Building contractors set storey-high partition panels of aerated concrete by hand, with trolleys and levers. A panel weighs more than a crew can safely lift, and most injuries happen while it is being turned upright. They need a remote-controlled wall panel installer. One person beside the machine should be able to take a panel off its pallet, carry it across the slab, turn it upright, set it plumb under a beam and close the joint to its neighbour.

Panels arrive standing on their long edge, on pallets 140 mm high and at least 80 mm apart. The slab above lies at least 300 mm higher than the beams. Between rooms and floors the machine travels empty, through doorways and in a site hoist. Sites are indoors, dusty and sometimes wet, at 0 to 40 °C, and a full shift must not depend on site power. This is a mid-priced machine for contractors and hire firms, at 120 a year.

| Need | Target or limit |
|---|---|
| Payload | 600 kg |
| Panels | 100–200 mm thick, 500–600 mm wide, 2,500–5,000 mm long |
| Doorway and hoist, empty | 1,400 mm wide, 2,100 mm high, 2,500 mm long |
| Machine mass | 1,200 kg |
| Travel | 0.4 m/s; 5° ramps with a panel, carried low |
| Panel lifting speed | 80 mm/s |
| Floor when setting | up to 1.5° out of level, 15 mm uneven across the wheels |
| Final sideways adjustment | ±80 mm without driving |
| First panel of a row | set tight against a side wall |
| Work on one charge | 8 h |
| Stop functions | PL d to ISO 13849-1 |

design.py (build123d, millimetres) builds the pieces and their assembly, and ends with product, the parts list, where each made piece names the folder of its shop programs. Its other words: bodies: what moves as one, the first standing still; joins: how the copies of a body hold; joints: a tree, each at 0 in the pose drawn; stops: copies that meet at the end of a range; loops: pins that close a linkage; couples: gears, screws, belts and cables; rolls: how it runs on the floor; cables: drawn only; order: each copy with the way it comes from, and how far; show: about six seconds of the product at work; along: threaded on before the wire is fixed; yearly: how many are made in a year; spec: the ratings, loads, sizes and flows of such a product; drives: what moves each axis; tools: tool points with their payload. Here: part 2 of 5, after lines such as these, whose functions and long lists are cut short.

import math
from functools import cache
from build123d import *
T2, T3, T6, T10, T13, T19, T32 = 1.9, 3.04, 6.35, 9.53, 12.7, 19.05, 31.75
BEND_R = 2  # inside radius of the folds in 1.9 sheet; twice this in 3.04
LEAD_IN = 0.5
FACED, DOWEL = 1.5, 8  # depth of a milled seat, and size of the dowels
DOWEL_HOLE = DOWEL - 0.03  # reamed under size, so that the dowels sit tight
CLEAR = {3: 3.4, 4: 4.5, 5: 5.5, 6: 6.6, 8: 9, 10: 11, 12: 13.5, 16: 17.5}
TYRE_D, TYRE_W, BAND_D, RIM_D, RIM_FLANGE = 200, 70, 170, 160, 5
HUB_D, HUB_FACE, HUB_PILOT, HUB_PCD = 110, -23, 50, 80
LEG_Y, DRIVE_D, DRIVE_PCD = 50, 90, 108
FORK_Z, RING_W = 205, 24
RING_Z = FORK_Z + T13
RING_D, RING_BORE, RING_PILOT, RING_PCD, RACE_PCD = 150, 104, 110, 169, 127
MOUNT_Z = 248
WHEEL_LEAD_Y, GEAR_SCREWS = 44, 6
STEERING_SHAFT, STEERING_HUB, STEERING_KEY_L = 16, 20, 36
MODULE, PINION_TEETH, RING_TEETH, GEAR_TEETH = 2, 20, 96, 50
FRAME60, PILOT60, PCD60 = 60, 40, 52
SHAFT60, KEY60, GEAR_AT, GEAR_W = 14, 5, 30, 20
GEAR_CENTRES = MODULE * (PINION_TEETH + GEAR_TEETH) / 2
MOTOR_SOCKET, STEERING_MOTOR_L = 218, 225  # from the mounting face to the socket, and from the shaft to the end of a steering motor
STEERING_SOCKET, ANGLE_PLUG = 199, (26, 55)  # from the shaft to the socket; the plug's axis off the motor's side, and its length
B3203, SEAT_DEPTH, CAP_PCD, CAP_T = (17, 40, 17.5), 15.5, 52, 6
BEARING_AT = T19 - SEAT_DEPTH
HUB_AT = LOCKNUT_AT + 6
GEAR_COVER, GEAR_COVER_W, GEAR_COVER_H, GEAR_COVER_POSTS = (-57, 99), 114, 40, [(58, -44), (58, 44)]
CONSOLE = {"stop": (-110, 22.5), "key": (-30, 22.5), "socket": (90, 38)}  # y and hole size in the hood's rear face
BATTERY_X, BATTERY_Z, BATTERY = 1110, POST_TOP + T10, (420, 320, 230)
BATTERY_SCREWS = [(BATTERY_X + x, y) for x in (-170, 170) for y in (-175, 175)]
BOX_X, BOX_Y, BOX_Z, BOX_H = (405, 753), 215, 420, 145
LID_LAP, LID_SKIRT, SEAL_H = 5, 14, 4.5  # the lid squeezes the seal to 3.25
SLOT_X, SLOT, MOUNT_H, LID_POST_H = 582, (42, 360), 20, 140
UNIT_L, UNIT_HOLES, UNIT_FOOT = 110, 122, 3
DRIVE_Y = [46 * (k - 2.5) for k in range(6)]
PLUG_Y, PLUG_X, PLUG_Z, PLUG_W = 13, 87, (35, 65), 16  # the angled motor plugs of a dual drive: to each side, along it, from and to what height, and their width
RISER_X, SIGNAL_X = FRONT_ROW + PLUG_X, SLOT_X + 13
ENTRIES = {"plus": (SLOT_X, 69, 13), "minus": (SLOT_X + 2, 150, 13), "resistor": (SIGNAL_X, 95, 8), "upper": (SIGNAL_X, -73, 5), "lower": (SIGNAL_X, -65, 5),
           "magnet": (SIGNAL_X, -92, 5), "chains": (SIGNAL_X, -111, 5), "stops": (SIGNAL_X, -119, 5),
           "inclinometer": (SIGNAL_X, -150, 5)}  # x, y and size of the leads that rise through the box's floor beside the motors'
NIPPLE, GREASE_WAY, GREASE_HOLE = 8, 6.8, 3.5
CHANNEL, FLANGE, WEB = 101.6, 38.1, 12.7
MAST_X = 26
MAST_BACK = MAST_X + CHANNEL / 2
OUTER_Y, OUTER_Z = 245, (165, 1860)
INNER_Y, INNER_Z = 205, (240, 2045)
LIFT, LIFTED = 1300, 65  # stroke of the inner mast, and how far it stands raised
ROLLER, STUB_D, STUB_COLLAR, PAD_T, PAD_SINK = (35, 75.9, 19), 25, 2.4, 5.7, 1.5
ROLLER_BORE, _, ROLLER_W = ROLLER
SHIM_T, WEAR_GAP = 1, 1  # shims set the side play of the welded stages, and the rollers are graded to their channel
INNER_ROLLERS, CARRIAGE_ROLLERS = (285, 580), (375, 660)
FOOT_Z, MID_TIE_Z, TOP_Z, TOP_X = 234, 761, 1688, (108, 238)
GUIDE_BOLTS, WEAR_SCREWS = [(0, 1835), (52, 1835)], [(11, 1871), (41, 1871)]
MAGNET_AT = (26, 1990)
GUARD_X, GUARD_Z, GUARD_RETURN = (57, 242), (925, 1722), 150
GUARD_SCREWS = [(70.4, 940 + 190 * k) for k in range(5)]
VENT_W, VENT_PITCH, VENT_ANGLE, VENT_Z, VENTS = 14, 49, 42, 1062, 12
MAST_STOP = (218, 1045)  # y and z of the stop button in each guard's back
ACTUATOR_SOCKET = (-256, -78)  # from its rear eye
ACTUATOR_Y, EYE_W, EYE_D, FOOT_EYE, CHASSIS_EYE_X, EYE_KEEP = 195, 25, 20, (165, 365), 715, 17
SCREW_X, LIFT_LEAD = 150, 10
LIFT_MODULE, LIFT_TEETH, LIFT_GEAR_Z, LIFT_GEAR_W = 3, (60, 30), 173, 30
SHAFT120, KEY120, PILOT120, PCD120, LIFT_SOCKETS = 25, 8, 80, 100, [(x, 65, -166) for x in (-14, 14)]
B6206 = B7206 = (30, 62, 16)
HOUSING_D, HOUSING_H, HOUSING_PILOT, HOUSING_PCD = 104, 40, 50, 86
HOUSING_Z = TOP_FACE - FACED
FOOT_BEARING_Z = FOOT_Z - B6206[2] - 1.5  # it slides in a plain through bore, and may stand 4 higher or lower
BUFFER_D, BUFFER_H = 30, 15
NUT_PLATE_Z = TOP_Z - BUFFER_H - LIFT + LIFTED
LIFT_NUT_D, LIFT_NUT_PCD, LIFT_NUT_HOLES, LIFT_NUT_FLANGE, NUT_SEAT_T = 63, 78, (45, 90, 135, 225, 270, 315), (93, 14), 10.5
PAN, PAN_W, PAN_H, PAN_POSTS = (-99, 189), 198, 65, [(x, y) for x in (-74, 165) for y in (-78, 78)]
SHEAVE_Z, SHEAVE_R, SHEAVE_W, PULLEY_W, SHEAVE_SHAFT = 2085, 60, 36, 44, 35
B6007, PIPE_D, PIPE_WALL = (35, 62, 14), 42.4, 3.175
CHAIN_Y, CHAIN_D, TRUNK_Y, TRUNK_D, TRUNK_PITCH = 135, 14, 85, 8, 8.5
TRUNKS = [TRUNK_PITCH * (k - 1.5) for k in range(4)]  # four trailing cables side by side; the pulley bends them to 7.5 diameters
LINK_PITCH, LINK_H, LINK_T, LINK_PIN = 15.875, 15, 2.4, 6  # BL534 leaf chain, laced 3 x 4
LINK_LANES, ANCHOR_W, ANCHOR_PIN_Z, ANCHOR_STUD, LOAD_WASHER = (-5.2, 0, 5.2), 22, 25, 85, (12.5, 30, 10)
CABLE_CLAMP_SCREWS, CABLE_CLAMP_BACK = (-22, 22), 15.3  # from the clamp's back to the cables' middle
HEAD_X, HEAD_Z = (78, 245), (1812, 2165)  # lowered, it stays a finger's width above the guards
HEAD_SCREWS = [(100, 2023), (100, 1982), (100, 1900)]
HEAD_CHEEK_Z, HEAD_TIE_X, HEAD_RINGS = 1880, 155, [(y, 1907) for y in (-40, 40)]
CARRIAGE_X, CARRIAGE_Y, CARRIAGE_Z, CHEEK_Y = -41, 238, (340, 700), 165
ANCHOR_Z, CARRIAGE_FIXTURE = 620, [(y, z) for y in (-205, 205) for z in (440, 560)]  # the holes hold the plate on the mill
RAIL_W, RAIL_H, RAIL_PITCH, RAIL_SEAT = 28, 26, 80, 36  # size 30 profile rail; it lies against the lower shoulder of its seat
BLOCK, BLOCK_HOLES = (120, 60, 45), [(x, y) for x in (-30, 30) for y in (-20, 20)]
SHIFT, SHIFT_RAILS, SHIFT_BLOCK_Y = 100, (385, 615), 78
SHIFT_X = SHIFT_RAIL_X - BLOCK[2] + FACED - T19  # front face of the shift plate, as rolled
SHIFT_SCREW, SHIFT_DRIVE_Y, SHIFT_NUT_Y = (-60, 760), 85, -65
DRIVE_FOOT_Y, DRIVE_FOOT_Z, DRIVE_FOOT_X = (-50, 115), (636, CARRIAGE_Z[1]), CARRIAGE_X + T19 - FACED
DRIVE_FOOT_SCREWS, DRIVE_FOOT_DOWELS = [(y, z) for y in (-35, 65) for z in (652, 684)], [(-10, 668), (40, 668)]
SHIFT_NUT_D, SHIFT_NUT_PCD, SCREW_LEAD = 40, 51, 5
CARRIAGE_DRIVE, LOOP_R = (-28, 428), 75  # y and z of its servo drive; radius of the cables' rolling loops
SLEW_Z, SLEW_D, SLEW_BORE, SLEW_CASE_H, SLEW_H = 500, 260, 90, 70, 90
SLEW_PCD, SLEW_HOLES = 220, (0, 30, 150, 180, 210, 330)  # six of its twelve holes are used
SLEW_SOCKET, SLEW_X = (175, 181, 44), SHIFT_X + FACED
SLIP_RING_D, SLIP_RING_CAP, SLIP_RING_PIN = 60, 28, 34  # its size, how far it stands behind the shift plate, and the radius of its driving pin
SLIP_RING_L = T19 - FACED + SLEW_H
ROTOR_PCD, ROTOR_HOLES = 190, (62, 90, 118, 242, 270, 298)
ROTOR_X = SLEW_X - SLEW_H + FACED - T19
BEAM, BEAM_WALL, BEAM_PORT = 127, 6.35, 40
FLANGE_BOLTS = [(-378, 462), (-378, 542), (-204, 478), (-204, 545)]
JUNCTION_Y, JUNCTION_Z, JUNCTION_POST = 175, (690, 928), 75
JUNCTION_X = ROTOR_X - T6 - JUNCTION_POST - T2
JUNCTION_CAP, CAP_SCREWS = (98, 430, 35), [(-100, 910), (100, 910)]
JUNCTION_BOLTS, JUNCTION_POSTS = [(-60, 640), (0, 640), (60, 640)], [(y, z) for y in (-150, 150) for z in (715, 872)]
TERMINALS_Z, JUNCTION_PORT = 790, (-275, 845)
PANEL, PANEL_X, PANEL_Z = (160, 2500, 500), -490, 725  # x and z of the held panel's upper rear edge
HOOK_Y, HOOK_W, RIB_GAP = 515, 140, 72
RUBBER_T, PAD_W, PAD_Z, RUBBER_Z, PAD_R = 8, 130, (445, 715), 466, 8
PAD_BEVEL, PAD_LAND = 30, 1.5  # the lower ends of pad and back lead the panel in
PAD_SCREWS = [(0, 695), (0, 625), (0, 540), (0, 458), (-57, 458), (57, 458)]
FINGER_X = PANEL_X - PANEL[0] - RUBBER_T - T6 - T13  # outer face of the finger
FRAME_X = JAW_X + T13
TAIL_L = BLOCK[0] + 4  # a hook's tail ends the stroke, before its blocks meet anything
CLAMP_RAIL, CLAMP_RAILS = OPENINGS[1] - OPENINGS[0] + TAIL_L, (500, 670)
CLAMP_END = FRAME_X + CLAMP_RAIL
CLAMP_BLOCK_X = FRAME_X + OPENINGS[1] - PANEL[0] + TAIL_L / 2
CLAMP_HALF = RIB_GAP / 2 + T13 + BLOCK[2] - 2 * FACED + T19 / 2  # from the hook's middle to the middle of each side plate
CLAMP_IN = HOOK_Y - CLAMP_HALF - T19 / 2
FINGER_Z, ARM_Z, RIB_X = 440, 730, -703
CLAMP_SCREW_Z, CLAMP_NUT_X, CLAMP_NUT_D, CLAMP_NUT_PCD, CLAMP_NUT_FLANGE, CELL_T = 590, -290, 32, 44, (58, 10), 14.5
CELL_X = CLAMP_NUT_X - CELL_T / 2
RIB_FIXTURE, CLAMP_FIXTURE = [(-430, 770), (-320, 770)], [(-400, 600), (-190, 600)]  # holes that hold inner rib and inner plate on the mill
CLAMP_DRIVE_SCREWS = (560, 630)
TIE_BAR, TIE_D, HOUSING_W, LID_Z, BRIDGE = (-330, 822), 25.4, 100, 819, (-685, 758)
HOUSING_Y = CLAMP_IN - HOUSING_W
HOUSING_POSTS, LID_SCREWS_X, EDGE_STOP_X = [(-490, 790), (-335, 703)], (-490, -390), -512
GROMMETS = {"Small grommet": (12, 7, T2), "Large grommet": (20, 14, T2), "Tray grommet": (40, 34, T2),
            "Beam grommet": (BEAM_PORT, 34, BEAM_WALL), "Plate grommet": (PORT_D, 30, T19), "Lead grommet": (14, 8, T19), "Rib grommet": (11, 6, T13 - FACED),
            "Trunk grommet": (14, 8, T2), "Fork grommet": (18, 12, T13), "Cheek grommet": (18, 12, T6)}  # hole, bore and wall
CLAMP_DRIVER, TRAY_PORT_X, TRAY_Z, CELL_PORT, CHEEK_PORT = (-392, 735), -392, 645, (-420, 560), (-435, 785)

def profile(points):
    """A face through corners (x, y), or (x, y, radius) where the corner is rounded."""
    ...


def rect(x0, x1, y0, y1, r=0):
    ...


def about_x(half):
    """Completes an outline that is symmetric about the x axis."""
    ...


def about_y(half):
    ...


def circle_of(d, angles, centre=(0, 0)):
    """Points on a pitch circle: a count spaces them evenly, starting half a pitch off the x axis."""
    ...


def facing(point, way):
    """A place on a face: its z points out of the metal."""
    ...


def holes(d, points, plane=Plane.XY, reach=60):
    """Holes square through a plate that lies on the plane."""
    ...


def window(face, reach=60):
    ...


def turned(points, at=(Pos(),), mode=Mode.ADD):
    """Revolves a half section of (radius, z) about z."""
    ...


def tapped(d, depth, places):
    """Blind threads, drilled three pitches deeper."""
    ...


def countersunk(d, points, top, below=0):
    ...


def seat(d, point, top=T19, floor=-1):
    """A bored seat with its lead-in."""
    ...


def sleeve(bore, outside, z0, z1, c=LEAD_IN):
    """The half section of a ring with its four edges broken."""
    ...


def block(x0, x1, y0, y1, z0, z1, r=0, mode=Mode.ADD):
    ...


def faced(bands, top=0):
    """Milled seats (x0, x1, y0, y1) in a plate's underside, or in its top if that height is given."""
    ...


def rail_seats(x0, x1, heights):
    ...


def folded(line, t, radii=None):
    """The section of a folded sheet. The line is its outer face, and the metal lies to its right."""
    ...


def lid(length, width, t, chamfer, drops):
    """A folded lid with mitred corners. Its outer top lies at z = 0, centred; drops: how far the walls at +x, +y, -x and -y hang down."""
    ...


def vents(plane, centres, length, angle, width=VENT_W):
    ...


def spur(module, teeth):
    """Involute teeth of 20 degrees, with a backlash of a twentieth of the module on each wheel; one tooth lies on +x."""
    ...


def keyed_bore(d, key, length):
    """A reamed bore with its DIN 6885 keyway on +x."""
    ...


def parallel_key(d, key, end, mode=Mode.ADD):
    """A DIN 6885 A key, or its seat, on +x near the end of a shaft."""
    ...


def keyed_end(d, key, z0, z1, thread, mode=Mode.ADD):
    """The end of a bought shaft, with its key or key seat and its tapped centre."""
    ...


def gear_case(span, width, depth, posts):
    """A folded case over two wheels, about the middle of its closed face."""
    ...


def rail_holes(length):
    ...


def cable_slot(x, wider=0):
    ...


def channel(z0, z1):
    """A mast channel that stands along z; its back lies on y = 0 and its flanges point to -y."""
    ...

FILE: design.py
@cache
def make_bearing_housing():
    with BuildPart() as p:
        r, pilot, floor, c = B7206[1] / 2, HOUSING_PILOT / 2 - 0.03, HOUSING_H - 2 * B7206[2], LEAD_IN
        turned([(21.5, -6), (pilot - c, -6), (pilot, c - 6), (pilot, 0), (HOUSING_D / 2, 0), (HOUSING_D / 2, HOUSING_H - 1), (HOUSING_D / 2 - 1, HOUSING_H), (r + c, HOUSING_H), (r, HOUSING_H - c),
                (r, floor), (26, floor), (26, floor - 2), (21.5, floor - 2)])
        holes(CLEAR[10], circle_of(HOUSING_PCD, 4))
    return p.part


@cache
def make_housing_cap():
    with BuildPart() as p:
        Cylinder(HOUSING_D / 2, T6, align=(Align.CENTER, Align.CENTER, Align.MIN))
        holes(54, [(0, 0)])
        holes(CLEAR[10], circle_of(HOUSING_PCD, 4))
    return p.part


def lift_gear(teeth):
    hub = FOOT_BEARING_Z - LIFT_GEAR_Z
    extrude(spur(LIFT_MODULE, teeth), LIFT_GEAR_W)
    turned([(0, LIFT_GEAR_W), (21, LIFT_GEAR_W), (21, hub - 1), (20, hub), (0, hub)])
    keyed_bore(SHAFT120, KEY120, hub)


@cache
def make_lift_gear():
    with BuildPart() as p:
        lift_gear(LIFT_TEETH[0])
    return p.part


@cache
def make_lift_pinion():
    with BuildPart() as p:
        lift_gear(LIFT_TEETH[1])
    return p.part


@cache
def make_end_washer():
    with BuildPart() as p:
        Cylinder(22, T6, align=(Align.CENTER, Align.CENTER, Align.MIN))
        holes(CLEAR[10], [(0, 0)])
    return p.part


@cache
def make_gear_pan():
    with BuildPart() as p:
        gear_case(PAN, PAN_W, PAN_H, PAN_POSTS)
    return p.part


@cache
def make_guard(side):
    """Its side lies on y = 0."""
    with BuildPart() as p:
        x0, x1 = GUARD_X
        extrude(Pos(0, 0, GUARD_Z[0]) * folded([(x0, T3), (x1 + T3, T3), (x1 + T3, GUARD_RETURN - OUTER_Y)], T3), GUARD_Z[1] - GUARD_Z[0])
        window(Plane.XZ * profile([(85, GUARD_Z[0]), (x1 - 10, 1005), (x1 + 9, 1005), (x1 + 9, GUARD_Z[0])]), OUTER_Y)
        rows = [VENT_Z + VENT_PITCH * k for k in range(VENTS)]
        vents(Plane.XZ, [(156, z) for z in rows], 134, -VENT_ANGLE)
        vents(Plane.YZ.offset(x1), [(-48, z) for z in rows[1:]], 72, -VENT_ANGLE)
        holes(CONSOLE["stop"][1], [(MAST_STOP[0] - OUTER_Y, MAST_STOP[1])], Plane.YZ.offset(x1), 5)
        holes(CLEAR[6], GUARD_SCREWS, Plane.XZ, 5)
        if side < 0:
            mirror(about=Plane.XZ, mode=Mode.REPLACE)
    return p.part


@cache
def make_guide_block():
    with BuildPart() as p:
        extrude(rect(MAST_X - CHANNEL / 2, MAST_BACK, 1810, 1882, 4), T13)
        holes(CLEAR[10], GUIDE_BOLTS)
        holes(CLEAR[5], WEAR_SCREWS)
        tapped(6, 12, [facing((MAST_X, 1882, T13 / 2), (0, 1, 0))])
    return p.part


@cache
def make_wear_pad():
    """Steadies the inner mast sideways at the top of the outer one."""
    with BuildPart() as p:
        reach = OUTER_Y - INNER_Y - WEAR_GAP
        block(-1.5 * T19, 1.5 * T19, -T19 / 2, T19 / 2, 0, reach)
        tapped(5, 16, [Pos(x - MAST_X, 0, reach) for x, _ in WEAR_SCREWS])
    return p.part


# ======== Inner mast and head

@cache
def make_inner_channel():
    with BuildPart() as p:
        channel(*INNER_Z)
        holes(STUB_D, [(0, z) for z in INNER_ROLLERS], Plane.XZ, WEB)
        holes(4, [(0, MAGNET_AT[1] + z) for z in (-28, 28)], Plane.XZ, WEB)
    return p.part


@cache
def make_roller_stub():
    with BuildPart() as p:
        a, r, top = STUB_D / 2 - 0.05, ROLLER_BORE / 2 - 0.005, STUB_COLLAR + ROLLER_W - 0.6
        turned([(0, -10), (a - LEAD_IN, -10), (a, LEAD_IN - 10), (a, 0), (22, 0), (22, STUB_COLLAR - SHIM_T), (r, STUB_COLLAR - SHIM_T), (r, top - 1), (r - LEAD_IN, top), (0, top)])
        tapped(5, 15, [Pos(0, 0, top)])
    return p.part


@cache
def make_thrust_pad():
    with BuildPart() as p:
        turned([(0, 0), (22, 0), (22, PAD_T - 1), (20, PAD_T), (0, PAD_T)])
        countersunk(5, [(0, 0)], PAD_T, PAD_SINK)
    return p.part


@cache
def make_inner_tie():
    with BuildPart() as p:
        extrude(rect(-INNER_Y, INNER_Y, FOOT_Z + BUFFER_H + LIFTED, NUT_PLATE_Z - T19), T19)
    return p.part


@cache
def make_nut_plate():
    with BuildPart() as p:
        extrude(profile(about_x([(MAST_BACK, INNER_Y), (MAST_BACK + T19, INNER_Y), (MAST_BACK + T19, 145, 10), (200, 52, 10)])), T19)
        holes(LIFT_NUT_D + 1, [(SCREW_X, 0)])
        holes(6, circle_of(LIFT_NUT_PCD, LIFT_NUT_HOLES, (SCREW_X, 0)))
    return p.part


@cache
def make_nut_gusset():
    with BuildPart() as p:
        extrude(profile([(0, 0), (85, 0), (85, -15), (12, -100), (0, -100)]), T13)
    return p.part


@cache
def make_head_cheek():
    with BuildPart() as p:
        extrude(profile([(MAST_BACK, HEAD_CHEEK_Z), (195, HEAD_CHEEK_Z, 10), (195, SHEAVE_Z + 40, 35), (110, SHEAVE_Z + 40, 30), (MAST_BACK, INNER_Z[1])]), T19)
        seat(SHEAVE_SHAFT, (SCREW_X, SHEAVE_Z))
        holes(6, HEAD_SCREWS)
    return p.part


@cache
def make_head_tie():
    with BuildPart() as p:
        extrude(rect(T19 - INNER_Y, INNER_Y - T19, HEAD_CHEEK_Z, 2005), T13)
        holes(16, HEAD_RINGS)
    return p.part


@cache
def make_sheave_shaft():
    with BuildPart() as p:
        r = SHEAVE_SHAFT / 2 - 0.01
        turned(about_x([(0, INNER_Y), (r - 1, INNER_Y), (r, INNER_Y - 2)]))
        tapped(10, 22, [facing((0, 0, s * INNER_Y), (0, 0, s)) for s in (-1, 1)])
    return p.part


@cache
def make_sheave():
    """A link doesn't pass between its flanges and the head cap, so a slack chain stays on."""
    with BuildPart() as p:
        w, r, tread, inside = SHEAVE_W / 2, B6007[1] / 2 - 0.01, SHEAVE_R - CHAIN_D / 2, SHEAVE_W / 2 - B6007[2]
        turned(about_x([(r - 3, inside), (r, inside), (r, w - LEAD_IN), (r + LEAD_IN, w), (tread + 13, w), (tread + 14, w - 1), (tread + 14, 11), (tread, 11)]))
    return p.part


@cache
def make_cable_pulley():
    with BuildPart() as p:
        a, tread, hub = SHEAVE_SHAFT / 2 + 0.1, SHEAVE_R - TRUNK_D / 2, CHAIN_Y - SHEAVE_W / 2 - TRUNK_Y - 0.3
        w, rim = PULLEY_W / 2, tread + 12
        turned([(a + LEAD_IN, -w), (rim, -w), (rim, 4 - w), (tread, 4 - w), (tread, w - 4), (rim, w - 4), (rim, w), (22, w), (22, hub), (a + LEAD_IN, hub), (a, hub - LEAD_IN), (a, LEAD_IN - w)])
    return p.part


@cache
def make_short_spacer():
    with BuildPart() as p:
        turned(sleeve(SHEAVE_SHAFT + 0.3, 44, 0, INNER_Y - T19 - CHAIN_Y - SHEAVE_W / 2 - 0.3))
    return p.part


@cache
def make_long_spacer():
    """A length of pipe."""
    with BuildPart() as p:
        Cylinder(PIPE_D / 2, CHAIN_Y - SHEAVE_W / 2 + TRUNK_Y - PULLEY_W / 2 - 0.3, align=(Align.CENTER, Align.CENTER, Align.MIN))
        holes(PIPE_D - 2 * PIPE_WALL, [(0, 0)], reach=2 * CHAIN_Y)
    return p.part


def head_line():
    return [(HEAD_X[0], 2098), (HEAD_X[0], 2125), (105, HEAD_Z[1]), (HEAD_X[1], HEAD_Z[1]), (HEAD_X[1], HEAD_Z[0])]


@cache
def make_head_cap():
    with BuildPart() as p:
        extrude(Plane.XZ * folded(head_line(), T2, {3: 33}), INNER_Y, both=True)
    return p.part


@cache
def make_head_guard():
    with BuildPart() as p:
        _, a, b, c, d = head_line()
        extrude(profile([(HEAD_X[0] + 8, HEAD_Z[0]), (HEAD_X[0] + 8, 1940), (HEAD_X[0], 1955), (*a, BEND_R + T2), (*b, BEND_R + T2), (*c, 33 + T2), d]), T2)
        turned([(38, -1), (45, -1), (45, 3), (38, 3)], [Pos(SCREW_X, SHEAVE_Z)], Mode.SUBTRACT)
        block(SCREW_X - 47, SCREW_X + 47, SHEAVE_Z - 6, SHEAVE_Z + 6, 0, T2)
        holes(46, [(SCREW_X, SHEAVE_Z)])
        vents(Plane.XY, [(166, 1875 + 27 * k) for k in range(4)], 92, -VENT_ANGLE, 10)
        vents(Plane.XY, [(148, 1999)], 36, -VENT_ANGLE, 10)
        holes(CLEAR[6], HEAD_SCREWS)
    return p.part


# ======== Carriage and side shift. The seats of rails, blocks and slew drive are milled after welding, and stay bare.

SHIFT_PLATE_Y, SHIFT_PLATE_Z = SHIFT_BLOCK_Y + 62, (SHIFT_RAILS[0] - 36, SHIFT_RAILS[1] + 36)
SHIFT_RAIL_SEATS = rail_seats(-CARRIAGE_Y, CARRIAGE_Y, SHIFT_RAILS)
SHIFT_BLOCK_SEATS = [(-SHIFT_PLATE_Y, SHIFT_PLATE_Y, *span) for span in ((SHIFT_PLATE_Z[0], SHIFT_RAILS[0] + BLOCK[1] / 2 + 4), (SHIFT_RAILS[1] - BLOCK[1] / 2 - 4, SHIFT_RAILS[1] + BLOCK[1] / 2))]
SLEW_SEAT = [(-SHIFT_PLATE_Y, SHIFT_PLATE_Y, SHIFT_PLATE_Z[0], SHIFT_PLATE_Z[1] + 4)]
DRIVE_FOOT_SEAT = [(*DRIVE_FOOT_Y, *DRIVE_FOOT_Z)]


@cache
def make_carriage_plate():
    with BuildPart() as p:
        extrude(rect(-CARRIAGE_Y, CARRIAGE_Y, *CARRIAGE_Z, 10), T19)
        faced(SHIFT_RAIL_SEATS)
        window(rect(-130, 130, SLEW_Z - 48, SLEW_Z + LOOP_R + 11, 20))
        holes(8, [(y, z) for y in rail_holes(2 * CARRIAGE_Y) for z in SHIFT_RAILS])
        holes(10, DRIVE_FOOT_SCREWS)
        holes(DOWEL_HOLE, DRIVE_FOOT_DOWELS)
        holes(4, [(CARRIAGE_DRIVE[0] + s * UNIT_HOLES / 2, CARRIAGE_DRIVE[1]) for s in (-1, 1)])
        holes(CLEAR[8], CARRIAGE_FIXTURE)
        tapped(8, 16, [facing((s * CARRIAGE_Y, SHIFT_RAILS[1] + z, T19 / 2), (s, 0, 0)) for s in (-1, 1) for z in (-20, 20)])
    return p.part


@cache
def make_carriage_cheek():
    with BuildPart() as p:
        z0, z1 = CARRIAGE_ROLLERS[0] - 32, CARRIAGE_ROLLERS[1] + 32
        extrude(profile([(CARRIAGE_X, z0), (MAST_X + 36, z0, 25), (MAST_X + 36, z1, 25), (CARRIAGE_X, z1)]), T19)
        holes(STUB_D, [(MAST_X, z) for z in CARRIAGE_ROLLERS])
    return p.part


@cache
def make_anchor_lug():
    with BuildPart() as p:
        x, y, back = SCREW_X - SHEAVE_R, CHEEK_Y - T19, SCREW_X - SHEAVE_R - CABLE_CLAMP_BACK
        extrude(profile([(-10, y), (MAST_X + 36, y), (MAST_X + 40, CHAIN_Y + 18, 3), (x + 15, CHAIN_Y + 18, 10), (x + 15, CHAIN_Y - 18, 6), (back, CHAIN_Y - 18, 2),
                         (back, TRUNK_Y - 33, 3), (50, TRUNK_Y - 33, 10), (-10, y - 20, 5)]), T19)
        holes(CLEAR[12], [(x, CHAIN_Y)])
        tapped(5, 10, [facing((back, TRUNK_Y + a, T19 / 2), (1, 0, 0)) for a in CABLE_CLAMP_SCREWS])
    return p.part


@cache
def make_shift_stop():
    with BuildPart() as p:
        extrude(rect(CARRIAGE_X - 58, CARRIAGE_X, -32, 32, 5), T13)
        holes(CLEAR[8], [(CARRIAGE_X - T19 / 2, z) for z in (-20, 20)])
    return p.part


@cache
def make_shift_plate():
    with BuildPart() as p:
        y, (z0, z1), tab = SHIFT_PLATE_Y, SHIFT_PLATE_Z, -SHIFT_NUT_Y - T19 / 2
        extrude(profile([(-y, z0, 12), (y, z0, 12), (y, z1, 12), (tab + 42, z1, 12), (tab + 28, SHIFT_SCREW[1] + 45, 10), (tab - 28, SHIFT_SCREW[1] + 45, 10), (tab - 42, z1, 12), (-y, z1, 12)]), T19)
        faced(SHIFT_BLOCK_SEATS)
        faced(SLEW_SEAT, T19)
        holes(SLEW_BORE + 10.4, [(0, SLEW_Z)])
        holes(4, [(s * UNIT_HOLES / 2, SLEW_Z) for s in (-1, 1)])
        holes(CLEAR[12], circle_of(SLEW_PCD, SLEW_HOLES, (0, SLEW_Z)))
        countersunk(8, [(s * SHIFT_BLOCK_Y + a, z + b) for s in (-1, 1) for z in SHIFT_RAILS for a, b in BLOCK_HOLES], T19 - FACED)
    return p.part


@cache
def make_shift_nut_bracket():
    with BuildPart() as p:
        extrude(profile(about_x([(SHIFT_X + T19 - SHIFT_SCREW[0], 40), (33, 34, 12)])), T19)
        holes(SHIFT_NUT_D + 1, [(0, 0)])
        holes(6, circle_of(SHIFT_NUT_PCD, 4))
    return p.part


def screw_drive_holes():
    """The screw's bearing at the origin, and the gearmotor beside it on +x."""
    holes(33, [(0, 0)])
    seat(B3203[1], (0, 0), floor=BEARING_AT)
    seat(PILOT60, (GEAR_CENTRES, 0))
    holes(4, circle_of(CAP_PCD, 4))
    holes(CLEAR[5], circle_of(PCD60, 4, (GEAR_CENTRES, 0)))
    holes(6, GEAR_COVER_POSTS)


@cache
def make_shift_drive_plate():
    with BuildPart() as p:
        a, top, low = DRIVE_FOOT_X - SHIFT_SCREW[0], SHIFT_SCREW[1] - CARRIAGE_Z[1] - 1, SHIFT_SCREW[1] - DRIVE_FOOT_Z[0]
        extrude(profile([(-58, -top, 5), (106, -top, 8), (106, top + 16, 20), (a + 25, low, 8), (a, low), (a, top), (-58, top, 5)]), T19)
        screw_drive_holes()
    return p.part


@cache
def make_shift_drive_foot():
    """Set so that the screw runs true to the rails, then dowelled. At the shift's peak thrust each screw holds 4 kN sideways."""
    with BuildPart() as p:
        extrude(rect(*DRIVE_FOOT_Y, *DRIVE_FOOT_Z, 5), T19)
        faced(DRIVE_FOOT_SEAT)
        holes(CLEAR[10], DRIVE_FOOT_SCREWS)
        holes(DOWEL_HOLE, DRIVE_FOOT_DOWELS)
    return p.part


@cache
def make_bearing_cap():
    with BuildPart() as p:
        proud = B3203[2] - SEAT_DEPTH
        turned([(B3203[1] / 2 + 0.2, 0), (33, 0), (33, CAP_T), (17, CAP_T), (17, proud), (B3203[1] / 2 + 0.2, proud)])
        countersunk(4, circle_of(CAP_PCD, 4), CAP_T)
    return p.part


@cache
def make_screw_gear():
    with BuildPart() as p:
        hub = GEAR_AT - HUB_AT
        extrude(Pos(0, 0, hub) * spur(MODULE, GEAR_TEETH), GEAR_W)
        turned([(0, 0), (12, 0), (12.5, LEAD_IN), (12.5, hub), (0, hub)])
        keyed_bore(SHAFT60, KEY60, hub + GEAR_W)
    return p.part


@cache
def make_gear_cover():
    with BuildPart() as p:
        gear_case(GEAR_COVER, GEAR_COVER_W, GEAR_COVER_H, GEAR_COVER_POSTS)
    return p.part


# ======== Gripper

ROTOR_SEAT = [(-125, 125, SLEW_Z - 118, SLEW_Z + 118)]
CLAMP_RAIL_SEATS = rail_seats(FRAME_X, CLAMP_END, CLAMP_RAILS)
TAIL_X, TAIL_Z = (CLAMP_BLOCK_X - TAIL_L / 2, CLAMP_BLOCK_X + TAIL_L / 2), CLAMP_RAILS[0] - 34
CLAMP_BLOCK_SEAT = [(*TAIL_X, TAIL_Z, CLAMP_RAILS[1] + BLOCK[1] / 2)]  # its shoulder rests on the upper block


@cache
def make_rotor_plate():
    with BuildPart() as p:
        extrude(profile(about_y([(75, SLEW_Z - 118, 20), (125, SLEW_Z - 70, 20), (125, SLEW_Z + 70, 20), (80, JUNCTION_BOLTS[0][1] + 20, 12)])), T19)
        faced(ROTOR_SEAT, T19)
        holes(BEAM_PORT + 10, [(0, SLEW_Z)])
        holes(CLEAR[8], [(SLIP_RING_PIN, SLEW_Z)])
        holes(CLEAR[12], circle_of(ROTOR_PCD, ROTOR_HOLES, (0, SLEW_Z)))
        holes(8, JUNCTION_BOLTS)
    return p.part


@cache
def make_beam():
    """Square tube along y."""
    with BuildPart() as p:
        a, half = BEAM / 2, CLAMP_IN - T13
        extrude(Plane.XZ * rect(-a, a, -a, a, 2 * BEAM_WALL), half, both=True)
        window(Plane.XZ * rect(BEAM_WALL - a, a - BEAM_WALL, BEAM_WALL - a, a - BEAM_WALL, BEAM_WALL), half)
        holes(BEAM_PORT, [(0, 0)], Plane.YZ.offset(a), 10)
        holes(BEAM_PORT, [(0, 0)], Plane.XY.offset(a), 10)
    return p.part


@cache
def make_beam_flange():
    with BuildPart() as p:
        extrude(profile([(-400, 428, 10), (-220, 428, 10), (-182, 482, 10), (-182, 572, 10), (-400, 572, 10)]), T13)
        holes(CLEAR[12], FLANGE_BOLTS)
    return p.part


@cache
def make_junction_plate():
    with BuildPart() as p:
        extrude(profile(about_y([(80, JUNCTION_BOLTS[0][1] - 18, 10), (JUNCTION_Y, JUNCTION_Z[0] - 4, 10), (JUNCTION_Y, JUNCTION_Z[1] - 1, 4)])), T6)
        holes(CLEAR[8], JUNCTION_BOLTS)
        holes(6, JUNCTION_POSTS + CAP_SCREWS)
        holes(4, [(s * UNIT_HOLES / 2, TERMINALS_Z) for s in (-1, 1)])
    return p.part


@cache
def make_junction_box():
    """About the middle of its front face; local x runs along the beam, local y up."""
    with BuildPart() as p:
        mid, deep = sum(JUNCTION_Z) / 2, ROTOR_X - T6 - JUNCTION_X
        lid(2 * JUNCTION_Y, JUNCTION_Z[1] - JUNCTION_Z[0], T2, 0, (deep,) * 4)
        holes(CLEAR[6], [(y, z - mid) for y, z in JUNCTION_POSTS], reach=5)
        holes(20, [(JUNCTION_PORT[1] - mid, JUNCTION_X - JUNCTION_PORT[0])], Plane.YZ, JUNCTION_Y + 1)
        holes(20, [(0, JUNCTION_X - JUNCTION_PORT[0])], Plane.XZ.offset(mid - JUNCTION_Z[0]), 5)
    return p.part


@cache
def make_junction_cap():
    """About the middle of its top; its rim hangs over the box."""
    with BuildPart() as p:
        lid(JUNCTION_CAP[0], JUNCTION_CAP[1], T2, 0, (JUNCTION_CAP[2],) * 4)
        holes(CLEAR[6], [(y, z - JUNCTION_Z[1] - T2) for y, z in CAP_SCREWS], Plane.YZ.offset(JUNCTION_CAP[0] / 2), 5)
    return p.part


@cache
def make_clamp_inner_plate(side):
    """Its rail seats run out where the jaw stands, so they are milled first; the jaw's weld lies across its end and doesn't bow them."""
    with BuildPart() as p:
        x, z = TIE_BAR
        nose = PANEL_Z + BUFFER_H
        extrude(profile([(FRAME_X, 428, 4), (-222, 428, 10), (CLAMP_END, 482), (CLAMP_END, 690, 6), (x + 24, 730, 20), (x + 24, z + 20, 18), (x - 22, z + 20, 14), (x - 22, LID_Z),
                         (-530, LID_Z, 8), (-530, nose, 3), (FRAME_X, nose, 6)]), T19)
        faced(CLAMP_RAIL_SEATS, T19 * (side < 0))
        holes(8, [(FRAME_X + CLAMP_RAIL / 2 + a, z) for a in rail_holes(CLAMP_RAIL) for z in CLAMP_RAILS])
        holes(12, FLANGE_BOLTS)
        holes(CLEAR[8], CLAMP_FIXTURE)
        holes(TIE_D + 0.6, [TIE_BAR])
        holes(6, HOUSING_POSTS)
        holes(4, [(CLAMP_DRIVER[0] + s * UNIT_HOLES / 2, CLAMP_DRIVER[1]) for s in (-1, 1)])
        holes(14, [CELL_PORT])  # for the load cell's lead
        tapped(6, 18, [facing((CLAMP_END, z, T19 / 2), (1, 0, 0)) for z in CLAMP_DRIVE_SCREWS])
        tapped(6, 12, [facing((x, LID_Z, T19 / 2), (0, 1, 0)) for x in LID_SCREWS_X])
        tapped(8, 12, [facing((EDGE_STOP_X, nose, T19 / 2), (0, -1, 0))])
    return p.part


def upper_block_screws():
    return [(CLAMP_BLOCK_X + a, CLAMP_RAILS[1] + b) for a, b in BLOCK_HOLES]


@cache
def make_clamp_outer_plate():
    with BuildPart() as p:
        x, z = TIE_BAR
        extrude(profile([(FRAME_X, 542), (CLAMP_END, 542), (CLAMP_END, 650, 6), (-240, 715, 20), (x + 24, 730, 20), (x + 24, z + 20, 18), (x - 12, z + 20, 14), (FRAME_X, 715)]), T13)
        holes(CLEAR[8], [TIE_BAR])
        holes(18, upper_block_screws())  # the key passes here
        tapped(6, 18, [facing((CLAMP_END, z, T13 / 2), (1, 0, 0)) for z in CLAMP_DRIVE_SCREWS])
    return p.part


@cache
def make_jaw_plate():
    with BuildPart() as p:
        extrude(rect(-CLAMP_HALF - T19 / 2, CLAMP_HALF + T19 / 2, FINGER_Z, PANEL_Z - 3, 5), T13)
        holes(CLEAR[6], PAD_SCREWS)
    return p.part


@cache
def make_clamp_drive_plate():
    with BuildPart() as p:
        wide = CLAMP_HALF + T19 / 2
        extrude(profile(about_x([(-62, wide, 8), (46, wide, 8), (106, 58, 8)])), T19)
        screw_drive_holes()
        holes(CLEAR[6], [(CLAMP_SCREW_Z - z, s * CLAMP_HALF) for z in CLAMP_DRIVE_SCREWS for s in (-1, 1)])
    return p.part


@cache
def make_tie_bar():
    with BuildPart() as p:
        length = HOOK_Y + CLAMP_HALF - T13 / 2 - HOUSING_Y
        Cylinder(TIE_D / 2, length, align=(Align.CENTER, Align.CENTER, Align.MIN))
        tapped(8, 20, [facing((0, 0, 0), (0, 0, -1)), Pos(0, 0, length)])
    return p.part


@cache
def make_finger_plate():
    with BuildPart() as p:
        extrude(profile(about_y([(HOOK_W / 2, FINGER_Z, 14), (HOOK_W / 2, ARM_Z)])), T13)
        holes(CLEAR[6], PAD_SCREWS)
    return p.part


@cache
def make_arm_plate():
    with BuildPart() as p:
        extrude(profile(about_x([(FINGER_X, HOOK_W / 2), (-440, HOOK_W / 2, 20), (-400, RIB_GAP / 2 + T13 + 4, 5)])), T13)
    return p.part


def rib_line(low):
    """A hook's rib, from the finger's tip over the elbow and down its tail."""
    front, rear = TAIL_X
    return profile([(FINGER_X, FINGER_Z + 6), (RIB_X, 520, 150), (RIB_X, 785, 48), (-430, 798, 100), (-298, 798, 20), (-298, 735, 15), (rear, 712, 8), (rear, low, 8), (front, low, 8),
                    (front, ARM_Z + T13, 14), (FINGER_X, ARM_Z + T13)])


@cache
def make_inner_rib(side):
    with BuildPart() as p:
        extrude(rib_line(TAIL_Z), T13)
        faced(CLAMP_BLOCK_SEAT, T13 * (side > 0))
        holes(CLEAR[8], [(CLAMP_BLOCK_X + a, z + b) for a, b in BLOCK_HOLES for z in CLAMP_RAILS] + RIB_FIXTURE)
        holes(GROMMETS["Rib grommet"][0], [(CELL_X, CLAMP_SCREW_Z)])  # for the load cell's lead
    return p.part


@cache
def make_outer_rib():
    with BuildPart() as p:
        extrude(rib_line(CLAMP_SCREW_Z - 42), T13)
        holes(18, upper_block_screws())  # the key passes here
    return p.part


@cache
def make_hook_bridge():
    with BuildPart() as p:
        Cylinder(TIE_D / 2, RIB_GAP)
    return p.part


@cache
def make_hook_nut_plate():
    with BuildPart() as p:
        extrude(rect(-RIB_GAP / 2, RIB_GAP / 2, -34, 34), T19)
        holes(CLAMP_NUT_D + 1, [(0, 0)])
        holes(6, circle_of(CLAMP_NUT_PCD, 4))
    return p.part


def bevel(z, t):
    """Slopes the lower end of a pad's face down to a land."""
    run = (t - PAD_LAND) / math.tan(math.radians(PAD_BEVEL))
    extrude(Plane.YZ * profile([(z, PAD_LAND), (z + run, t), (z, t)]), PAD_W, both=True, mode=Mode.SUBTRACT)


@cache
def make_pad_back():
    with BuildPart() as p:
        extrude(rect(-PAD_W / 2, PAD_W / 2, *PAD_Z, PAD_R), T6)
        bevel(PAD_Z[0], T6)
        holes(6, PAD_SCREWS)
    return p.part


@cache
def make_grip_pad():
    with BuildPart() as p:
        extrude(rect(-PAD_W / 2, PAD_W / 2, RUBBER_Z, PAD_Z[1], PAD_R), RUBBER_T)
        bevel(RUBBER_Z, RUBBER_T)
        holes(8, [(y, z) for y, z in PAD_SCREWS if z > RUBBER_Z])
    return p.part


def housing_line():
    return [(-312, 805), (-312, TRAY_Z), (-428, TRAY_Z), (-528, 788)]

@cache
def make_housing_tray():
    with BuildPart() as p:
        extrude(Plane.XZ * folded(housing_line(), T2), HOUSING_W / 2, both=True)
        holes(40, [(TRAY_PORT_X, 0)], Plane.XY.offset(TRAY_Z), 5)  # for the leads
    return p.part


@cache
def make_housing_cheek():
    with BuildPart() as p:
        x, z = TIE_BAR
        extrude(profile([(x + 22, 641, 6), (x + 22, z + 20, 18), (x - 22, z + 20, 14), (x - 22, LID_Z + T3), (-536, LID_Z + T3, 8), (-536, 790, 8), (-430, 641, 6)]), T6)
        holes(CLEAR[8], [TIE_BAR])
        holes(CLEAR[6], HOUSING_POSTS)
        holes(GROMMETS["Cheek grommet"][0], [CHEEK_PORT])
    return p.part


@cache
def make_housing_lid(side):
    with BuildPart() as p:
        extrude(Plane.XZ.offset(-HOOK_Y - 45) * folded([(-535, 802), (-535, LID_Z + T3), (TIE_BAR[0] - 24, LID_Z + T3)], T3), HOOK_Y + 45 - HOUSING_Y - 0.5)
        holes(CLEAR[6], [(x, HOOK_Y - CLAMP_HALF) for x in LID_SCREWS_X], Plane.XY.offset(LID_Z), 5)
        if side < 0:
            mirror(about=Plane.XZ, mode=Mode.REPLACE)
    return p.part


# ======== Bought parts, to their catalogue sizes

STANDARDS = {"Cap screw": "ISO4762", "Button screw": "ISO7380", "Countersunk screw": "ISO10642", "Hexagon bolt": "ISO4017"}
SHAFT_END, LIFT_END = GEAR_AT + GEAR_W - 0.5, FOOT_Z - LIFT_GEAR_Z - 0.5
ACROSS_FLATS = {3: 5.5, 6: 10, 8: 13, 10: 16, 12: 18, 16: 24, 20: 30}


def hexagon(flats, z0, z1, mode=Mode.ADD):
    extrude(Pos(0, 0, z0) * profile(circle_of(flats / math.cos(math.pi / 6), range(0, 360, 60))), z1 - z0, mode=mode)


def rod(d, z0, z1, at=Pos(), mode=Mode.ADD):
    add(at * Solid.make_cylinder(d / 2, z1 - z0, Plane.XY.offset(z0)), mode=mode)


def socket(spot, way, high, outside=20):
    """The collar of a keyed socket for a hybrid cable."""
    at = facing(spot, way)
    rod(outside, 0, high, at)
    rod(outside - 4, 0, high, at, Mode.SUBTRACT)
    add(at * Pos(0, -1) * Solid.make_box(outside / 2, 2, high), mode=Mode.SUBTRACT)


@cache
def make_screw(kind, d, length):
    with BuildPart() as p:
        r = d / 2
        tip = [(0, -length), (r - 0.1 * d, -length), (r, 0.1 * d - length)]
        if kind == "Cap screw":
            head = {3: 5.5, 4: 7, 5: 8.5, 6: 10, 8: 13, 10: 16, 12: 18}[d] / 2
            turned(tip + [(r, 0), (head, 0), (head, 0.9 * d), (0.9 * head, d), (0, d)])
            hexagon({3: 2.5, 4: 3, 5: 4, 6: 5, 8: 6, 10: 8, 12: 10}[d], 0.45 * d, d, Mode.SUBTRACT)
        elif kind == "Button screw":
            head, high = 0.875 * d, 0.55 * d
            turned(tip + [(r, 0), (head, 0), (head, 0.15 * high), (0.8 * head, 0.65 * high), (0.45 * head, high), (0, high)])
            hexagon({6: 4, 8: 5}[d], 0.3 * high, high, Mode.SUBTRACT)
        elif kind == "Countersunk screw":
            turned(tip + [(r, -0.62 * d), (1.12 * d, 0), (0, 0)])
            hexagon({4: 2.5, 5: 3, 6: 4, 8: 5}[d], -0.44 * d, 0, Mode.SUBTRACT)
        else:
            turned(tip + [(r, 0), (0, 0)])
            hexagon(ACROSS_FLATS[d], 0, {8: 5.3, 10: 6.4, 16: 10}[d])
    return p.part


@cache
def make_shoulder_screw(length):
    """ISO 7379, 8 mm with an M6 thread; its shoulder stands on z = 0."""
    with BuildPart() as p:
        turned([(0, -11), (2.4, -11), (3, -10.4), (3, 0), (3.99, 0), (3.99, length), (6.5, length), (6.5, length + 5), (6, length + 5.5), (0, length + 5.5)])
        hexagon(4, length + 2.2, length + 5.5, Mode.SUBTRACT)
    return p.part


@cache
def make_dowel(length):
    with BuildPart() as p:
        r = DOWEL / 2
        turned([(0, 0), (r - 0.8, 0), (r, 0.8), (r, length - 0.8), (r - 0.8, length), (0, length)])
    return p.part


@cache
def make_grease_nipple():
    with BuildPart() as p:
        turned([(0, -5.5), (NIPPLE / 2, -5.5), (NIPPLE / 2, 3), (2.4, 4), (2.4, 6), (3.25, 8, 1.5), (1.5, 10.5), (0, 10.5)])
        hexagon(9, 0, 3)
    return p.part


@cache
def make_lifting_point():
    """Its ring swivels, and lies along +y."""
    with BuildPart() as p:
        turned([(0, -18), (7, -18), (8, -17), (8, 0), (18, 0), (18, 20), (16, 22), (0, 22)])
        hexagon(19, 22, 30)
        with Locations((0, 38, 12)):
            Torus(25, 6)
    return p.part


@cache
def make_nut(d, high, collar=0):
    with BuildPart() as p:
        hexagon(ACROSS_FLATS[d], 0, high)
        if collar:
            rod(0.9 * ACROSS_FLATS[d], high, high + collar)
        holes(d, [(0, 0)])
    return p.part


@cache
def make_ring(bore, outside, width):
    with BuildPart() as p:
        turned(sleeve(bore, outside, 0, width, 0.3))
    return p.part


def make_inner_ring(bearing):
    bore, outside, width = bearing
    return make_ring(bore, bore + 0.35 * (outside - bore), width)


def make_outer_ring(bearing):
    bore, outside, width = bearing
    return make_ring(bore + 0.35 * (outside - bore) + 0.1, outside, width)


@cache
def make_floating_ring(bearing, outer):
    """A ring of a bearing that only its balls hold axially."""
    with BuildPart() as p:
        add(make_outer_ring(bearing) if outer else make_inner_ring(bearing))
        bore, outside, width = bearing
        with Locations((0, 0, width / 2)):
            Torus((bore + 0.35 * (outside - bore)) / 2, width / 4 + 0.05 * outer, mode=Mode.SUBTRACT if outer else Mode.ADD)
    return p.part


@cache
def make_spacer(d, length, stud):
    """A hexagon spacer with a stud below and a thread above."""
    with BuildPart() as p:
        hexagon(ACROSS_FLATS[d], 0, length)
        rod(d, -stud, 0)
        rod(d, length - 2.5 * d, length, mode=Mode.SUBTRACT)
    return p.part


@cache
def make_buffer(high):
    with BuildPart() as p:
        turned([(0, -10), (4, -10), (4, 0), (BUFFER_D / 2, 0), (BUFFER_D / 2, high, 2), (0, high)])
    return p.part


@cache
def make_rubber_mount():
    with BuildPart() as p:
        rod(25, 0, MOUNT_H)
        rod(6, -12, 0)
        rod(6, MOUNT_H - 9, MOUNT_H, mode=Mode.SUBTRACT)
    return p.part


@cache
def make_tyre():
    with BuildPart() as p:
        turned(about_x([(BAND_D / 2, TYRE_W / 2), (TYRE_D / 2, TYRE_W / 2, 6)]))
    return p.part


@cache
def make_tyre_band():
    with BuildPart() as p:
        turned(about_x([(RIM_D / 2, TYRE_W / 2), (BAND_D / 2, TYRE_W / 2)]))
    return p.part


@cache
def make_grommet(hole, bore, t):
    """The sheet's outer face lies at z = 0."""
    with BuildPart() as p:
        r, lip = hole / 2, hole / 2 + 2.5
        turned([(bore / 2, 2), (lip, 2, 1), (lip, 0), (r, 0), (r, -t), (r + 1, -t), (r - 0.5, -t - 3), (bore / 2, -t - 3)])
    return p.part


@cache
def make_entry_plate():
    """Seals the slot through the control box's floor and plate round each lead; the plate's top lies at z = 0."""
    with BuildPart() as p:
        extrude(cable_slot(0, 3), 2)
        extrude(cable_slot(0), -T6 - T2)
        extrude(Pos(0, 0, -T6 - T2) * cable_slot(0, 1), -2)
        extrude(cable_slot(0, -2), -T6 - T2 - 2, mode=Mode.SUBTRACT)
        for x, y, d in [*ENTRIES.values(), *[(RISER_X, y + s * PLUG_Y, 10) for y in DRIVE_Y for s in (-1, 1)]]:
            holes(d, [(x - SLOT_X, y)])
    return p.part


@cache
def make_lid_seal():
    """Grips the control box's rim, which lies at z = 0."""
    with BuildPart() as p:
        rim = lambda out: rect(BOX_X[0] - out, BOX_X[1] + out, -BOX_Y - out, BOX_Y + out, 0.5)
        extrude(Pos(0, 0, -7) * rim(1.2), 7 + SEAL_H)
        window(rim(-T2 - 2))
        extrude(rim(0) - rim(-T2), -7, mode=Mode.SUBTRACT)
    return p.part


@cache
def make_cable_clamp():
    """Grips the trailing cables, which run along y."""
    with BuildPart() as p:
        block(-29, 29, -9, 9, 0, 24, 2)
        holes(TRUNK_D, [(x, CABLE_CLAMP_BACK) for x in TRUNKS], Plane.XZ)
        holes(CLEAR[5], [(x, 0) for x in CABLE_CLAMP_SCREWS])
        holes(9.5, [(x, 0) for x in CABLE_CLAMP_SCREWS], Plane.XY.offset(24), 6)
    return p.part


@cache
def make_wheel_drive():
    """Servo, brake and the fixed half of the hub gear, along z; the wheel's middle is at z = 0."""
    with BuildPart() as p:
        turned([(0, -4.9), (39.95, -4.9), (39.95, 38), (DRIVE_D / 2, 38), (DRIVE_D / 2, LEG_Y + T19), (43, LEG_Y + T19 + 1), (43, 186), (39, 190), (0, 190)])
        block(-50, 50, -50, 50, 38, LEG_Y, 12)
        holes(10, circle_of(DRIVE_PCD, 4), Plane.XY.offset(44), 7)
        rod(11.6, 0, 14, facing((0, -50, WHEEL_LEAD_Y), (0, -1, 0)))  # the outlet of its flying lead
    return p.part


@cache
def make_wheel_hub():
    with BuildPart() as p:
        turned([(0, HUB_FACE - 8), (HUB_PILOT / 2 - 1, HUB_FACE - 8), (HUB_PILOT / 2 - 0.02, HUB_FACE - 7), (HUB_PILOT / 2 - 0.02, HUB_FACE), (HUB_D / 2, HUB_FACE), (HUB_D / 2, 37.8), (40, 37.8), (40, -5), (0, -5)])
        for x, y in circle_of(HUB_PCD, 6):
            rod(8, HUB_FACE, HUB_FACE + 16, Pos(x, y), Mode.SUBTRACT)
    return p.part


@cache
def make_steering_gear():
    with BuildPart() as p:
        extrude(spur(MODULE, RING_TEETH), RING_W)
        holes(RING_D + 0.1, [(0, 0)])
        holes(8, circle_of(RING_PCD, GEAR_SCREWS), reach=18)
    return p.part


@cache
def make_steering_race():
    """The ring's inner race; z = 0 is its mounting face."""
    with BuildPart() as p:
        low = RING_Z + 3 - MOUNT_Z
        turned([(RING_BORE / 2, low), (RING_D / 2, low), (RING_D / 2, 0), (RING_PILOT / 2, 0), (RING_PILOT / 2, 3.5), (RING_PILOT / 2 - LEAD_IN, 4), (RING_BORE / 2, 4)])
        holes(8, circle_of(RACE_PCD, 6), reach=19)
    return p.part


def gearhead_face(pilot, pcd, thread, journal):
    turned([(0, 0), (pilot / 2 - 0.02, 0), (pilot / 2 - 0.02, 2.5), (pilot / 2 - LEAD_IN, 3), (0, 3)])
    holes(journal + 0.1, [(0, 0)], reach=20.1)
    holes(thread, circle_of(pcd, 4), reach=2.6 * thread)


@cache
def make_gearmotor():
    """400 W servo with brake and encoder on a 60 frame planetary gearhead; z = 0 is its mounting face."""
    with BuildPart() as p:
        a = FRAME60 / 2
        rod(FRAME60, -65, 0)
        block(-a, a, -a, a, -200, -65, 7)
        block(2 - a, a - 2, 2 - a, a - 2, -235, -200, 10)
        socket((a - 2, 0, -MOTOR_SOCKET), (1, 0, 0), 12)
        gearhead_face(PILOT60, PCD60, 5, 17)
    return p.part


@cache
def make_steering_gearmotor():
    """The same servo on a right-angle gearhead; it lies along +x."""
    with BuildPart() as p:
        a = FRAME60 / 2
        block(-a, a, -a, a, -FRAME60, 0, 5)
        rod(52, a, 65, Pos(0, 0, -a - 1) * Rot(0, 90, 0))
        extrude(Plane.YZ.offset(65) * rect(-a + 1, a - 1, -FRAME60, -2, 7), STEERING_MOTOR_L - 65)
        gearhead_face(PILOT60, PCD60, 5, 20)
    return p.part


@cache
def make_steering_shaft():
    with BuildPart() as p:
        rod(20, -20, GEAR_AT - STEERING_HUB)
        keyed_end(STEERING_SHAFT, KEY60, GEAR_AT - STEERING_HUB, SHAFT_END, 6)
    return p.part


@cache
def make_angle_plug():
    """The swivelling socket on a motor's side, z = 0, with its plug, which points along +x."""
    with BuildPart() as p:
        high, length = ANGLE_PLUG
        block(-14, 14, -14, 14, 0, high + 14, 4)
        rod(24, 0, length, Pos(0, 0, high) * Rot(0, 90, 0))
    return p.part


@cache
def make_gearmotor_shaft():
    with BuildPart() as p:
        rod(17, -20, GEAR_AT)
        keyed_end(SHAFT60, KEY60, GEAR_AT, SHAFT_END, 6)
    return p.part


@cache
def make_lift_gearmotor():
    with BuildPart() as p:
        rod(118, -105, 0)
        block(-65, 65, -65, 65, -290, -105, 16)
        rod(110, -328, -290)
        for spot in LIFT_SOCKETS:
            socket(spot, (0, 1, 0), 10)
        gearhead_face(PILOT120, PCD120, 10, 35)
    return p.part


@cache
def make_lift_motor_shaft():
    with BuildPart() as p:
        rod(35, -20, FOOT_Z - FOOT_BEARING_Z)
        keyed_end(SHAFT120, KEY120, FOOT_Z - FOOT_BEARING_Z, LIFT_END, 10)
    return p.part


LIFT_BEARING_Z = HOUSING_Z + HOUSING_H - 2 * B7206[2]


@cache
def make_lift_screw():
    """It hangs head down: z = 0 is the top of the foot plate."""
    with BuildPart() as p:
        top, foot = FOOT_Z - LIFT_BEARING_Z, FOOT_Z - FOOT_BEARING_Z
        rod(40, top, foot - B6206[2])
        rod(B7206[0], top - 2 * B7206[2] - 10, top)
        rod(B6206[0], foot - B6206[2], foot)
        keyed_end(SHAFT120, KEY120, foot, LIFT_END, 10, Mode.SUBTRACT)
    return p.part


@cache
def make_screw_nut(bore, body, flange, thick, below, above, pcd, angles, hole):
    """A flanged nut: its flange lies from z = 0 to thick."""
    with BuildPart() as p:
        rod(body, -below, above)
        rod(flange, 0, thick)
        holes(bore + 0.1, [(0, 0)], reach=200)
        holes(hole, circle_of(pcd, angles))
    return p.part


@cache
def make_nut_seat():
    """Lets the lift nut follow its screw as the nut plate tilts under load."""
    with BuildPart() as p:
        turned(sleeve(LIFT_NUT_D + 1, LIFT_NUT_FLANGE[0], 0, NUT_SEAT_T))
        holes(CLEAR[8], circle_of(LIFT_NUT_PCD, LIFT_NUT_HOLES))
    return p.part


@cache
def make_drive_screw(d, length):
    """The screw of the side shift or a clamp; z = 0 is the inner face of its drive plate."""
    with BuildPart() as p:
        turned([(0, -length), (d / 2 - 2, -length), (d / 2, 2 - length), (d / 2, BEARING_AT), (0, BEARING_AT)])
        rod(B3203[0], BEARING_AT, HUB_AT)
        keyed_end(SHAFT60, KEY60, HUB_AT, SHAFT_END, 6, Mode.SUBTRACT)
    return p.part


@cache
def make_key(d, key, end):
    with BuildPart() as p:
        parallel_key(d, key, end)
    return p.part


@cache
def make_load_cell():
    with BuildPart() as p:
        turned(sleeve(CLAMP_NUT_D + 0.4, CLAMP_NUT_FLANGE[0], 0, CELL_T))
        holes(CLEAR[8], circle_of(CLAMP_NUT_PCD, 4))
    return p.part


@cache
def make_actuator():
    """About its rear eye, whose pin lies along y; the barrel points to -x."""
    with BuildPart() as p:
        extrude(Plane.XZ * profile(about_x([(-36, 22), (22, 22, 22)])), EYE_W / 2, both=True)
        extrude(Plane.YZ.offset(-86) * rect(-35, 35, -113, 35, 16), 50)
        rod(70, 86, 455, Rot(0, -90, 0))
        x, z = ACTUATOR_SOCKET
        extrude(Plane.YZ.offset(x) * rect(-30, 30, z - 30, z + 30, 7), -86 - x)
        socket((x, 0, z), (-1, 0, 0), 12)
        rod(36.1, 180, 455, Rot(0, -90, 0), Mode.SUBTRACT)
        holes(EYE_D, [(0, 0)], Plane.XZ)
    return p.part


@cache
def make_actuator_rod():
    with BuildPart() as p:
        extrude(Plane.XZ * profile(about_x([(40, 22), (-22, 22, 22)])), EYE_W / 2, both=True)
        rod(36, 40, 330, Rot(0, 90, 0))
        holes(EYE_D, [(0, 0)], Plane.XZ)
    return p.part


def rail_section(play):
    a = RAIL_W / 2 + play
    return profile(about_y([(a, -play), (a, 9), (a - 4, 12), (a - 4, 16 - play), (a, 19 - play), (a, RAIL_H + play)]))


@cache
def make_rail(length):
    """Along x, standing on z = 0."""
    with BuildPart() as p:
        extrude(Plane.YZ * rail_section(0), length / 2, both=True)
        holes(CLEAR[8], [(x, 0) for x in rail_holes(length)])
        holes(14, [(x, 0) for x in rail_holes(length)], Plane.XY.offset(RAIL_H), 12)
    return p.part


@cache
def make_rail_block():
    with BuildPart() as p:
        a, b, top = BLOCK[0] / 2, BLOCK[1] / 2, BLOCK[2]
        block(12 - a, a - 12, -b, b, 6, top)
        block(-a, a, 0.5 - b, b - 0.5, 6, top - 1)
        window(Plane.YZ * rail_section(0.03), a)
        holes(8, BLOCK_HOLES, Plane.XY.offset(top), 12)
    return p.part


@cache
def make_slew_drive():
    """Case, worm and gearmotor; z = 0 is its mounting face, and local y points up."""
    with BuildPart() as p:
        turned([(SLEW_BORE / 2, -4), (SLEW_BORE / 2 + 5, -4), (SLEW_BORE / 2 + 5, 0), (SLEW_D / 2, 0), (SLEW_D / 2, SLEW_CASE_H - 6), (SLEW_D / 2 - 6, SLEW_CASE_H), (85.05, SLEW_CASE_H), (85.05, 25), (SLEW_BORE / 2, 25)])
        worm = Pos(-125, 0, 42) * Rot(-90, 0, 0)
        rod(72, -110, 140, worm)
        rod(80, -120, -105, worm)
        block(-165, -85, 140, 222, 3, 83, 6)
        rod(72, -85, -20, Pos(0, 181, 43) * Rot(0, 90, 0))
        extrude(Plane.YZ.offset(-20) * rect(141, 221, 4, 84, 10), SLEW_SOCKET[0] + 20)
        socket(SLEW_SOCKET, (1, 0, 0), 14)
        rod(221, SLEW_CASE_H, SLEW_H, mode=Mode.SUBTRACT)
        holes(12, circle_of(SLEW_PCD, 12), reach=20)
    return p.part


@cache
def make_slew_ring():
    with BuildPart() as p:
        turned([(SLEW_BORE / 2, 25.1), (85, 25.1), (85, SLEW_CASE_H + 0.1), (110, SLEW_CASE_H + 0.1), (110, SLEW_H - 1), (109, SLEW_H), (SLEW_BORE / 2, SLEW_H)])
        holes(12, circle_of(ROTOR_PCD, ROTOR_HOLES), Plane.XY.offset(SLEW_H), 18)
    return p.part


@cache
def make_slip_ring():
    """The stator, in the slew drive's bore; z = 0 is the rear face of the shift plate."""
    with BuildPart() as p:
        rod(SLIP_RING_D, 16 - SLIP_RING_L, SLIP_RING_CAP)
        block(-UNIT_HOLES / 2 - 6, UNIT_HOLES / 2 + 6, -15, 15, 0, UNIT_FOOT, 3)
        holes(CLEAR[4], [(s * UNIT_HOLES / 2, 0) for s in (-1, 1)])
        rod(30.1, -SLIP_RING_L, 50 - SLIP_RING_L, mode=Mode.SUBTRACT)
    return p.part


@cache
def make_slip_ring_rotor():
    """The rotor plate turns it by its pin."""
    with BuildPart() as p:
        end = 0.5 - SLIP_RING_L
        rod(30, end, 49.9 - SLIP_RING_L)
        block(0, SLIP_RING_PIN + 6, -8, 8, end, end + 6, 3)
        rod(8, end - 10, end, Pos(SLIP_RING_PIN, 0))
    return p.part


@cache
def make_chain_anchor():
    """Its stud hangs below z = 0, and the chain is pinned in its comb, along y."""
    with BuildPart() as p:
        rod(12, -ANCHOR_STUD, 0)
        block(-10, 10, -ANCHOR_W / 2, ANCHOR_W / 2, 0, ANCHOR_PIN_Z + 7.5, 2)
        for y in LINK_LANES:
            block(-11, 11, y - LINK_T / 2 - 0.1, y + LINK_T / 2 + 0.1, ANCHOR_PIN_Z - 9, ANCHOR_PIN_Z + 9, mode=Mode.SUBTRACT)
        holes(LINK_PIN, [(0, ANCHOR_PIN_Z)], Plane.XZ)
    return p.part


@cache
def make_chain_end():
    """The three plates of a chain's end link with the next pin, about the anchor's pin."""
    with BuildPart() as p:
        a = LINK_H / 2
        for y in LINK_LANES:
            extrude(Plane.XZ.offset(y) * rect(-a, a, -a, LINK_PITCH + a, a), LINK_T / 2, both=True)
        rod(LINK_PIN, -10, 10, Pos(0, 0, LINK_PITCH) * Rot(90, 0, 0))
        holes(LINK_PIN, [(0, 0)], Plane.XZ)
    return p.part


@cache
def make_anchor_pin():
    """Along y, with its head and its split pin."""
    with BuildPart() as p:
        a, along = ANCHOR_W / 2, Rot(90, 0, 0)
        rod(LINK_PIN - 0.05, -a - 4, a, along)
        rod(10, a, a + 2, along)
        rod(1.6, -6, 6, Pos(0, a + 1, 0))
    return p.part


@cache
def make_unit(width, high, plugs=(), knob=0):
    """An electric unit with two feet, along x."""
    with BuildPart() as p:
        block(-UNIT_L / 2, UNIT_L / 2, -width / 2, width / 2, 0, high, 2)
        block(-UNIT_HOLES / 2 - 6, UNIT_HOLES / 2 + 6, -9, 9, 0, UNIT_FOOT, 3)
        holes(CLEAR[4], [(s * UNIT_HOLES / 2, 0) for s in (-1, 1)])
        for s in plugs:
            block(UNIT_L / 2 - 2, PLUG_X + 9, s * PLUG_Y - PLUG_W / 2, s * PLUG_Y + PLUG_W / 2, *PLUG_Z, 2)
        if knob:
            block(-knob / 2, knob / 2, -7, 7, high, high + 20, 5)
    return p.part


@cache
def make_flat_sensor(pitch, width, high, screw_seat=0):
    """A sensor or magnet along x, held by two screws."""
    with BuildPart() as p:
        screws = [(s * pitch / 2, 0) for s in (-1, 1)]
        block(-pitch / 2 - 8, pitch / 2 + 8, -width / 2, width / 2, 0, high, 3)
        holes(CLEAR[4], screws)
        if screw_seat:
            holes(8, screws, Plane.XY.offset(high), high - screw_seat)
    return p.part


@cache
def make_post_sensor(d, high, stud):
    with BuildPart() as p:
        block(-d / 2, d / 2, -d / 2, d / 2, 0, high, 3)
        rod(stud, -10, 0)
    return p.part


@cache
def make_battery():
    with BuildPart() as p:
        a, b, high = BATTERY[0] / 2, BATTERY[1] / 2, BATTERY[2]
        block(-a, a, -b, b, 0, high, 10)
        block(20 - a, a - 20, -b - 28, b + 28, 0, 5, 6)
        for y in (-40, 40):
            rod(26, a, a + 22, Pos(0, y, 70) * Rot(0, -90, 0))
        holes(CLEAR[8], [(x - BATTERY_X, y) for x, y in BATTERY_SCREWS])
    return p.part
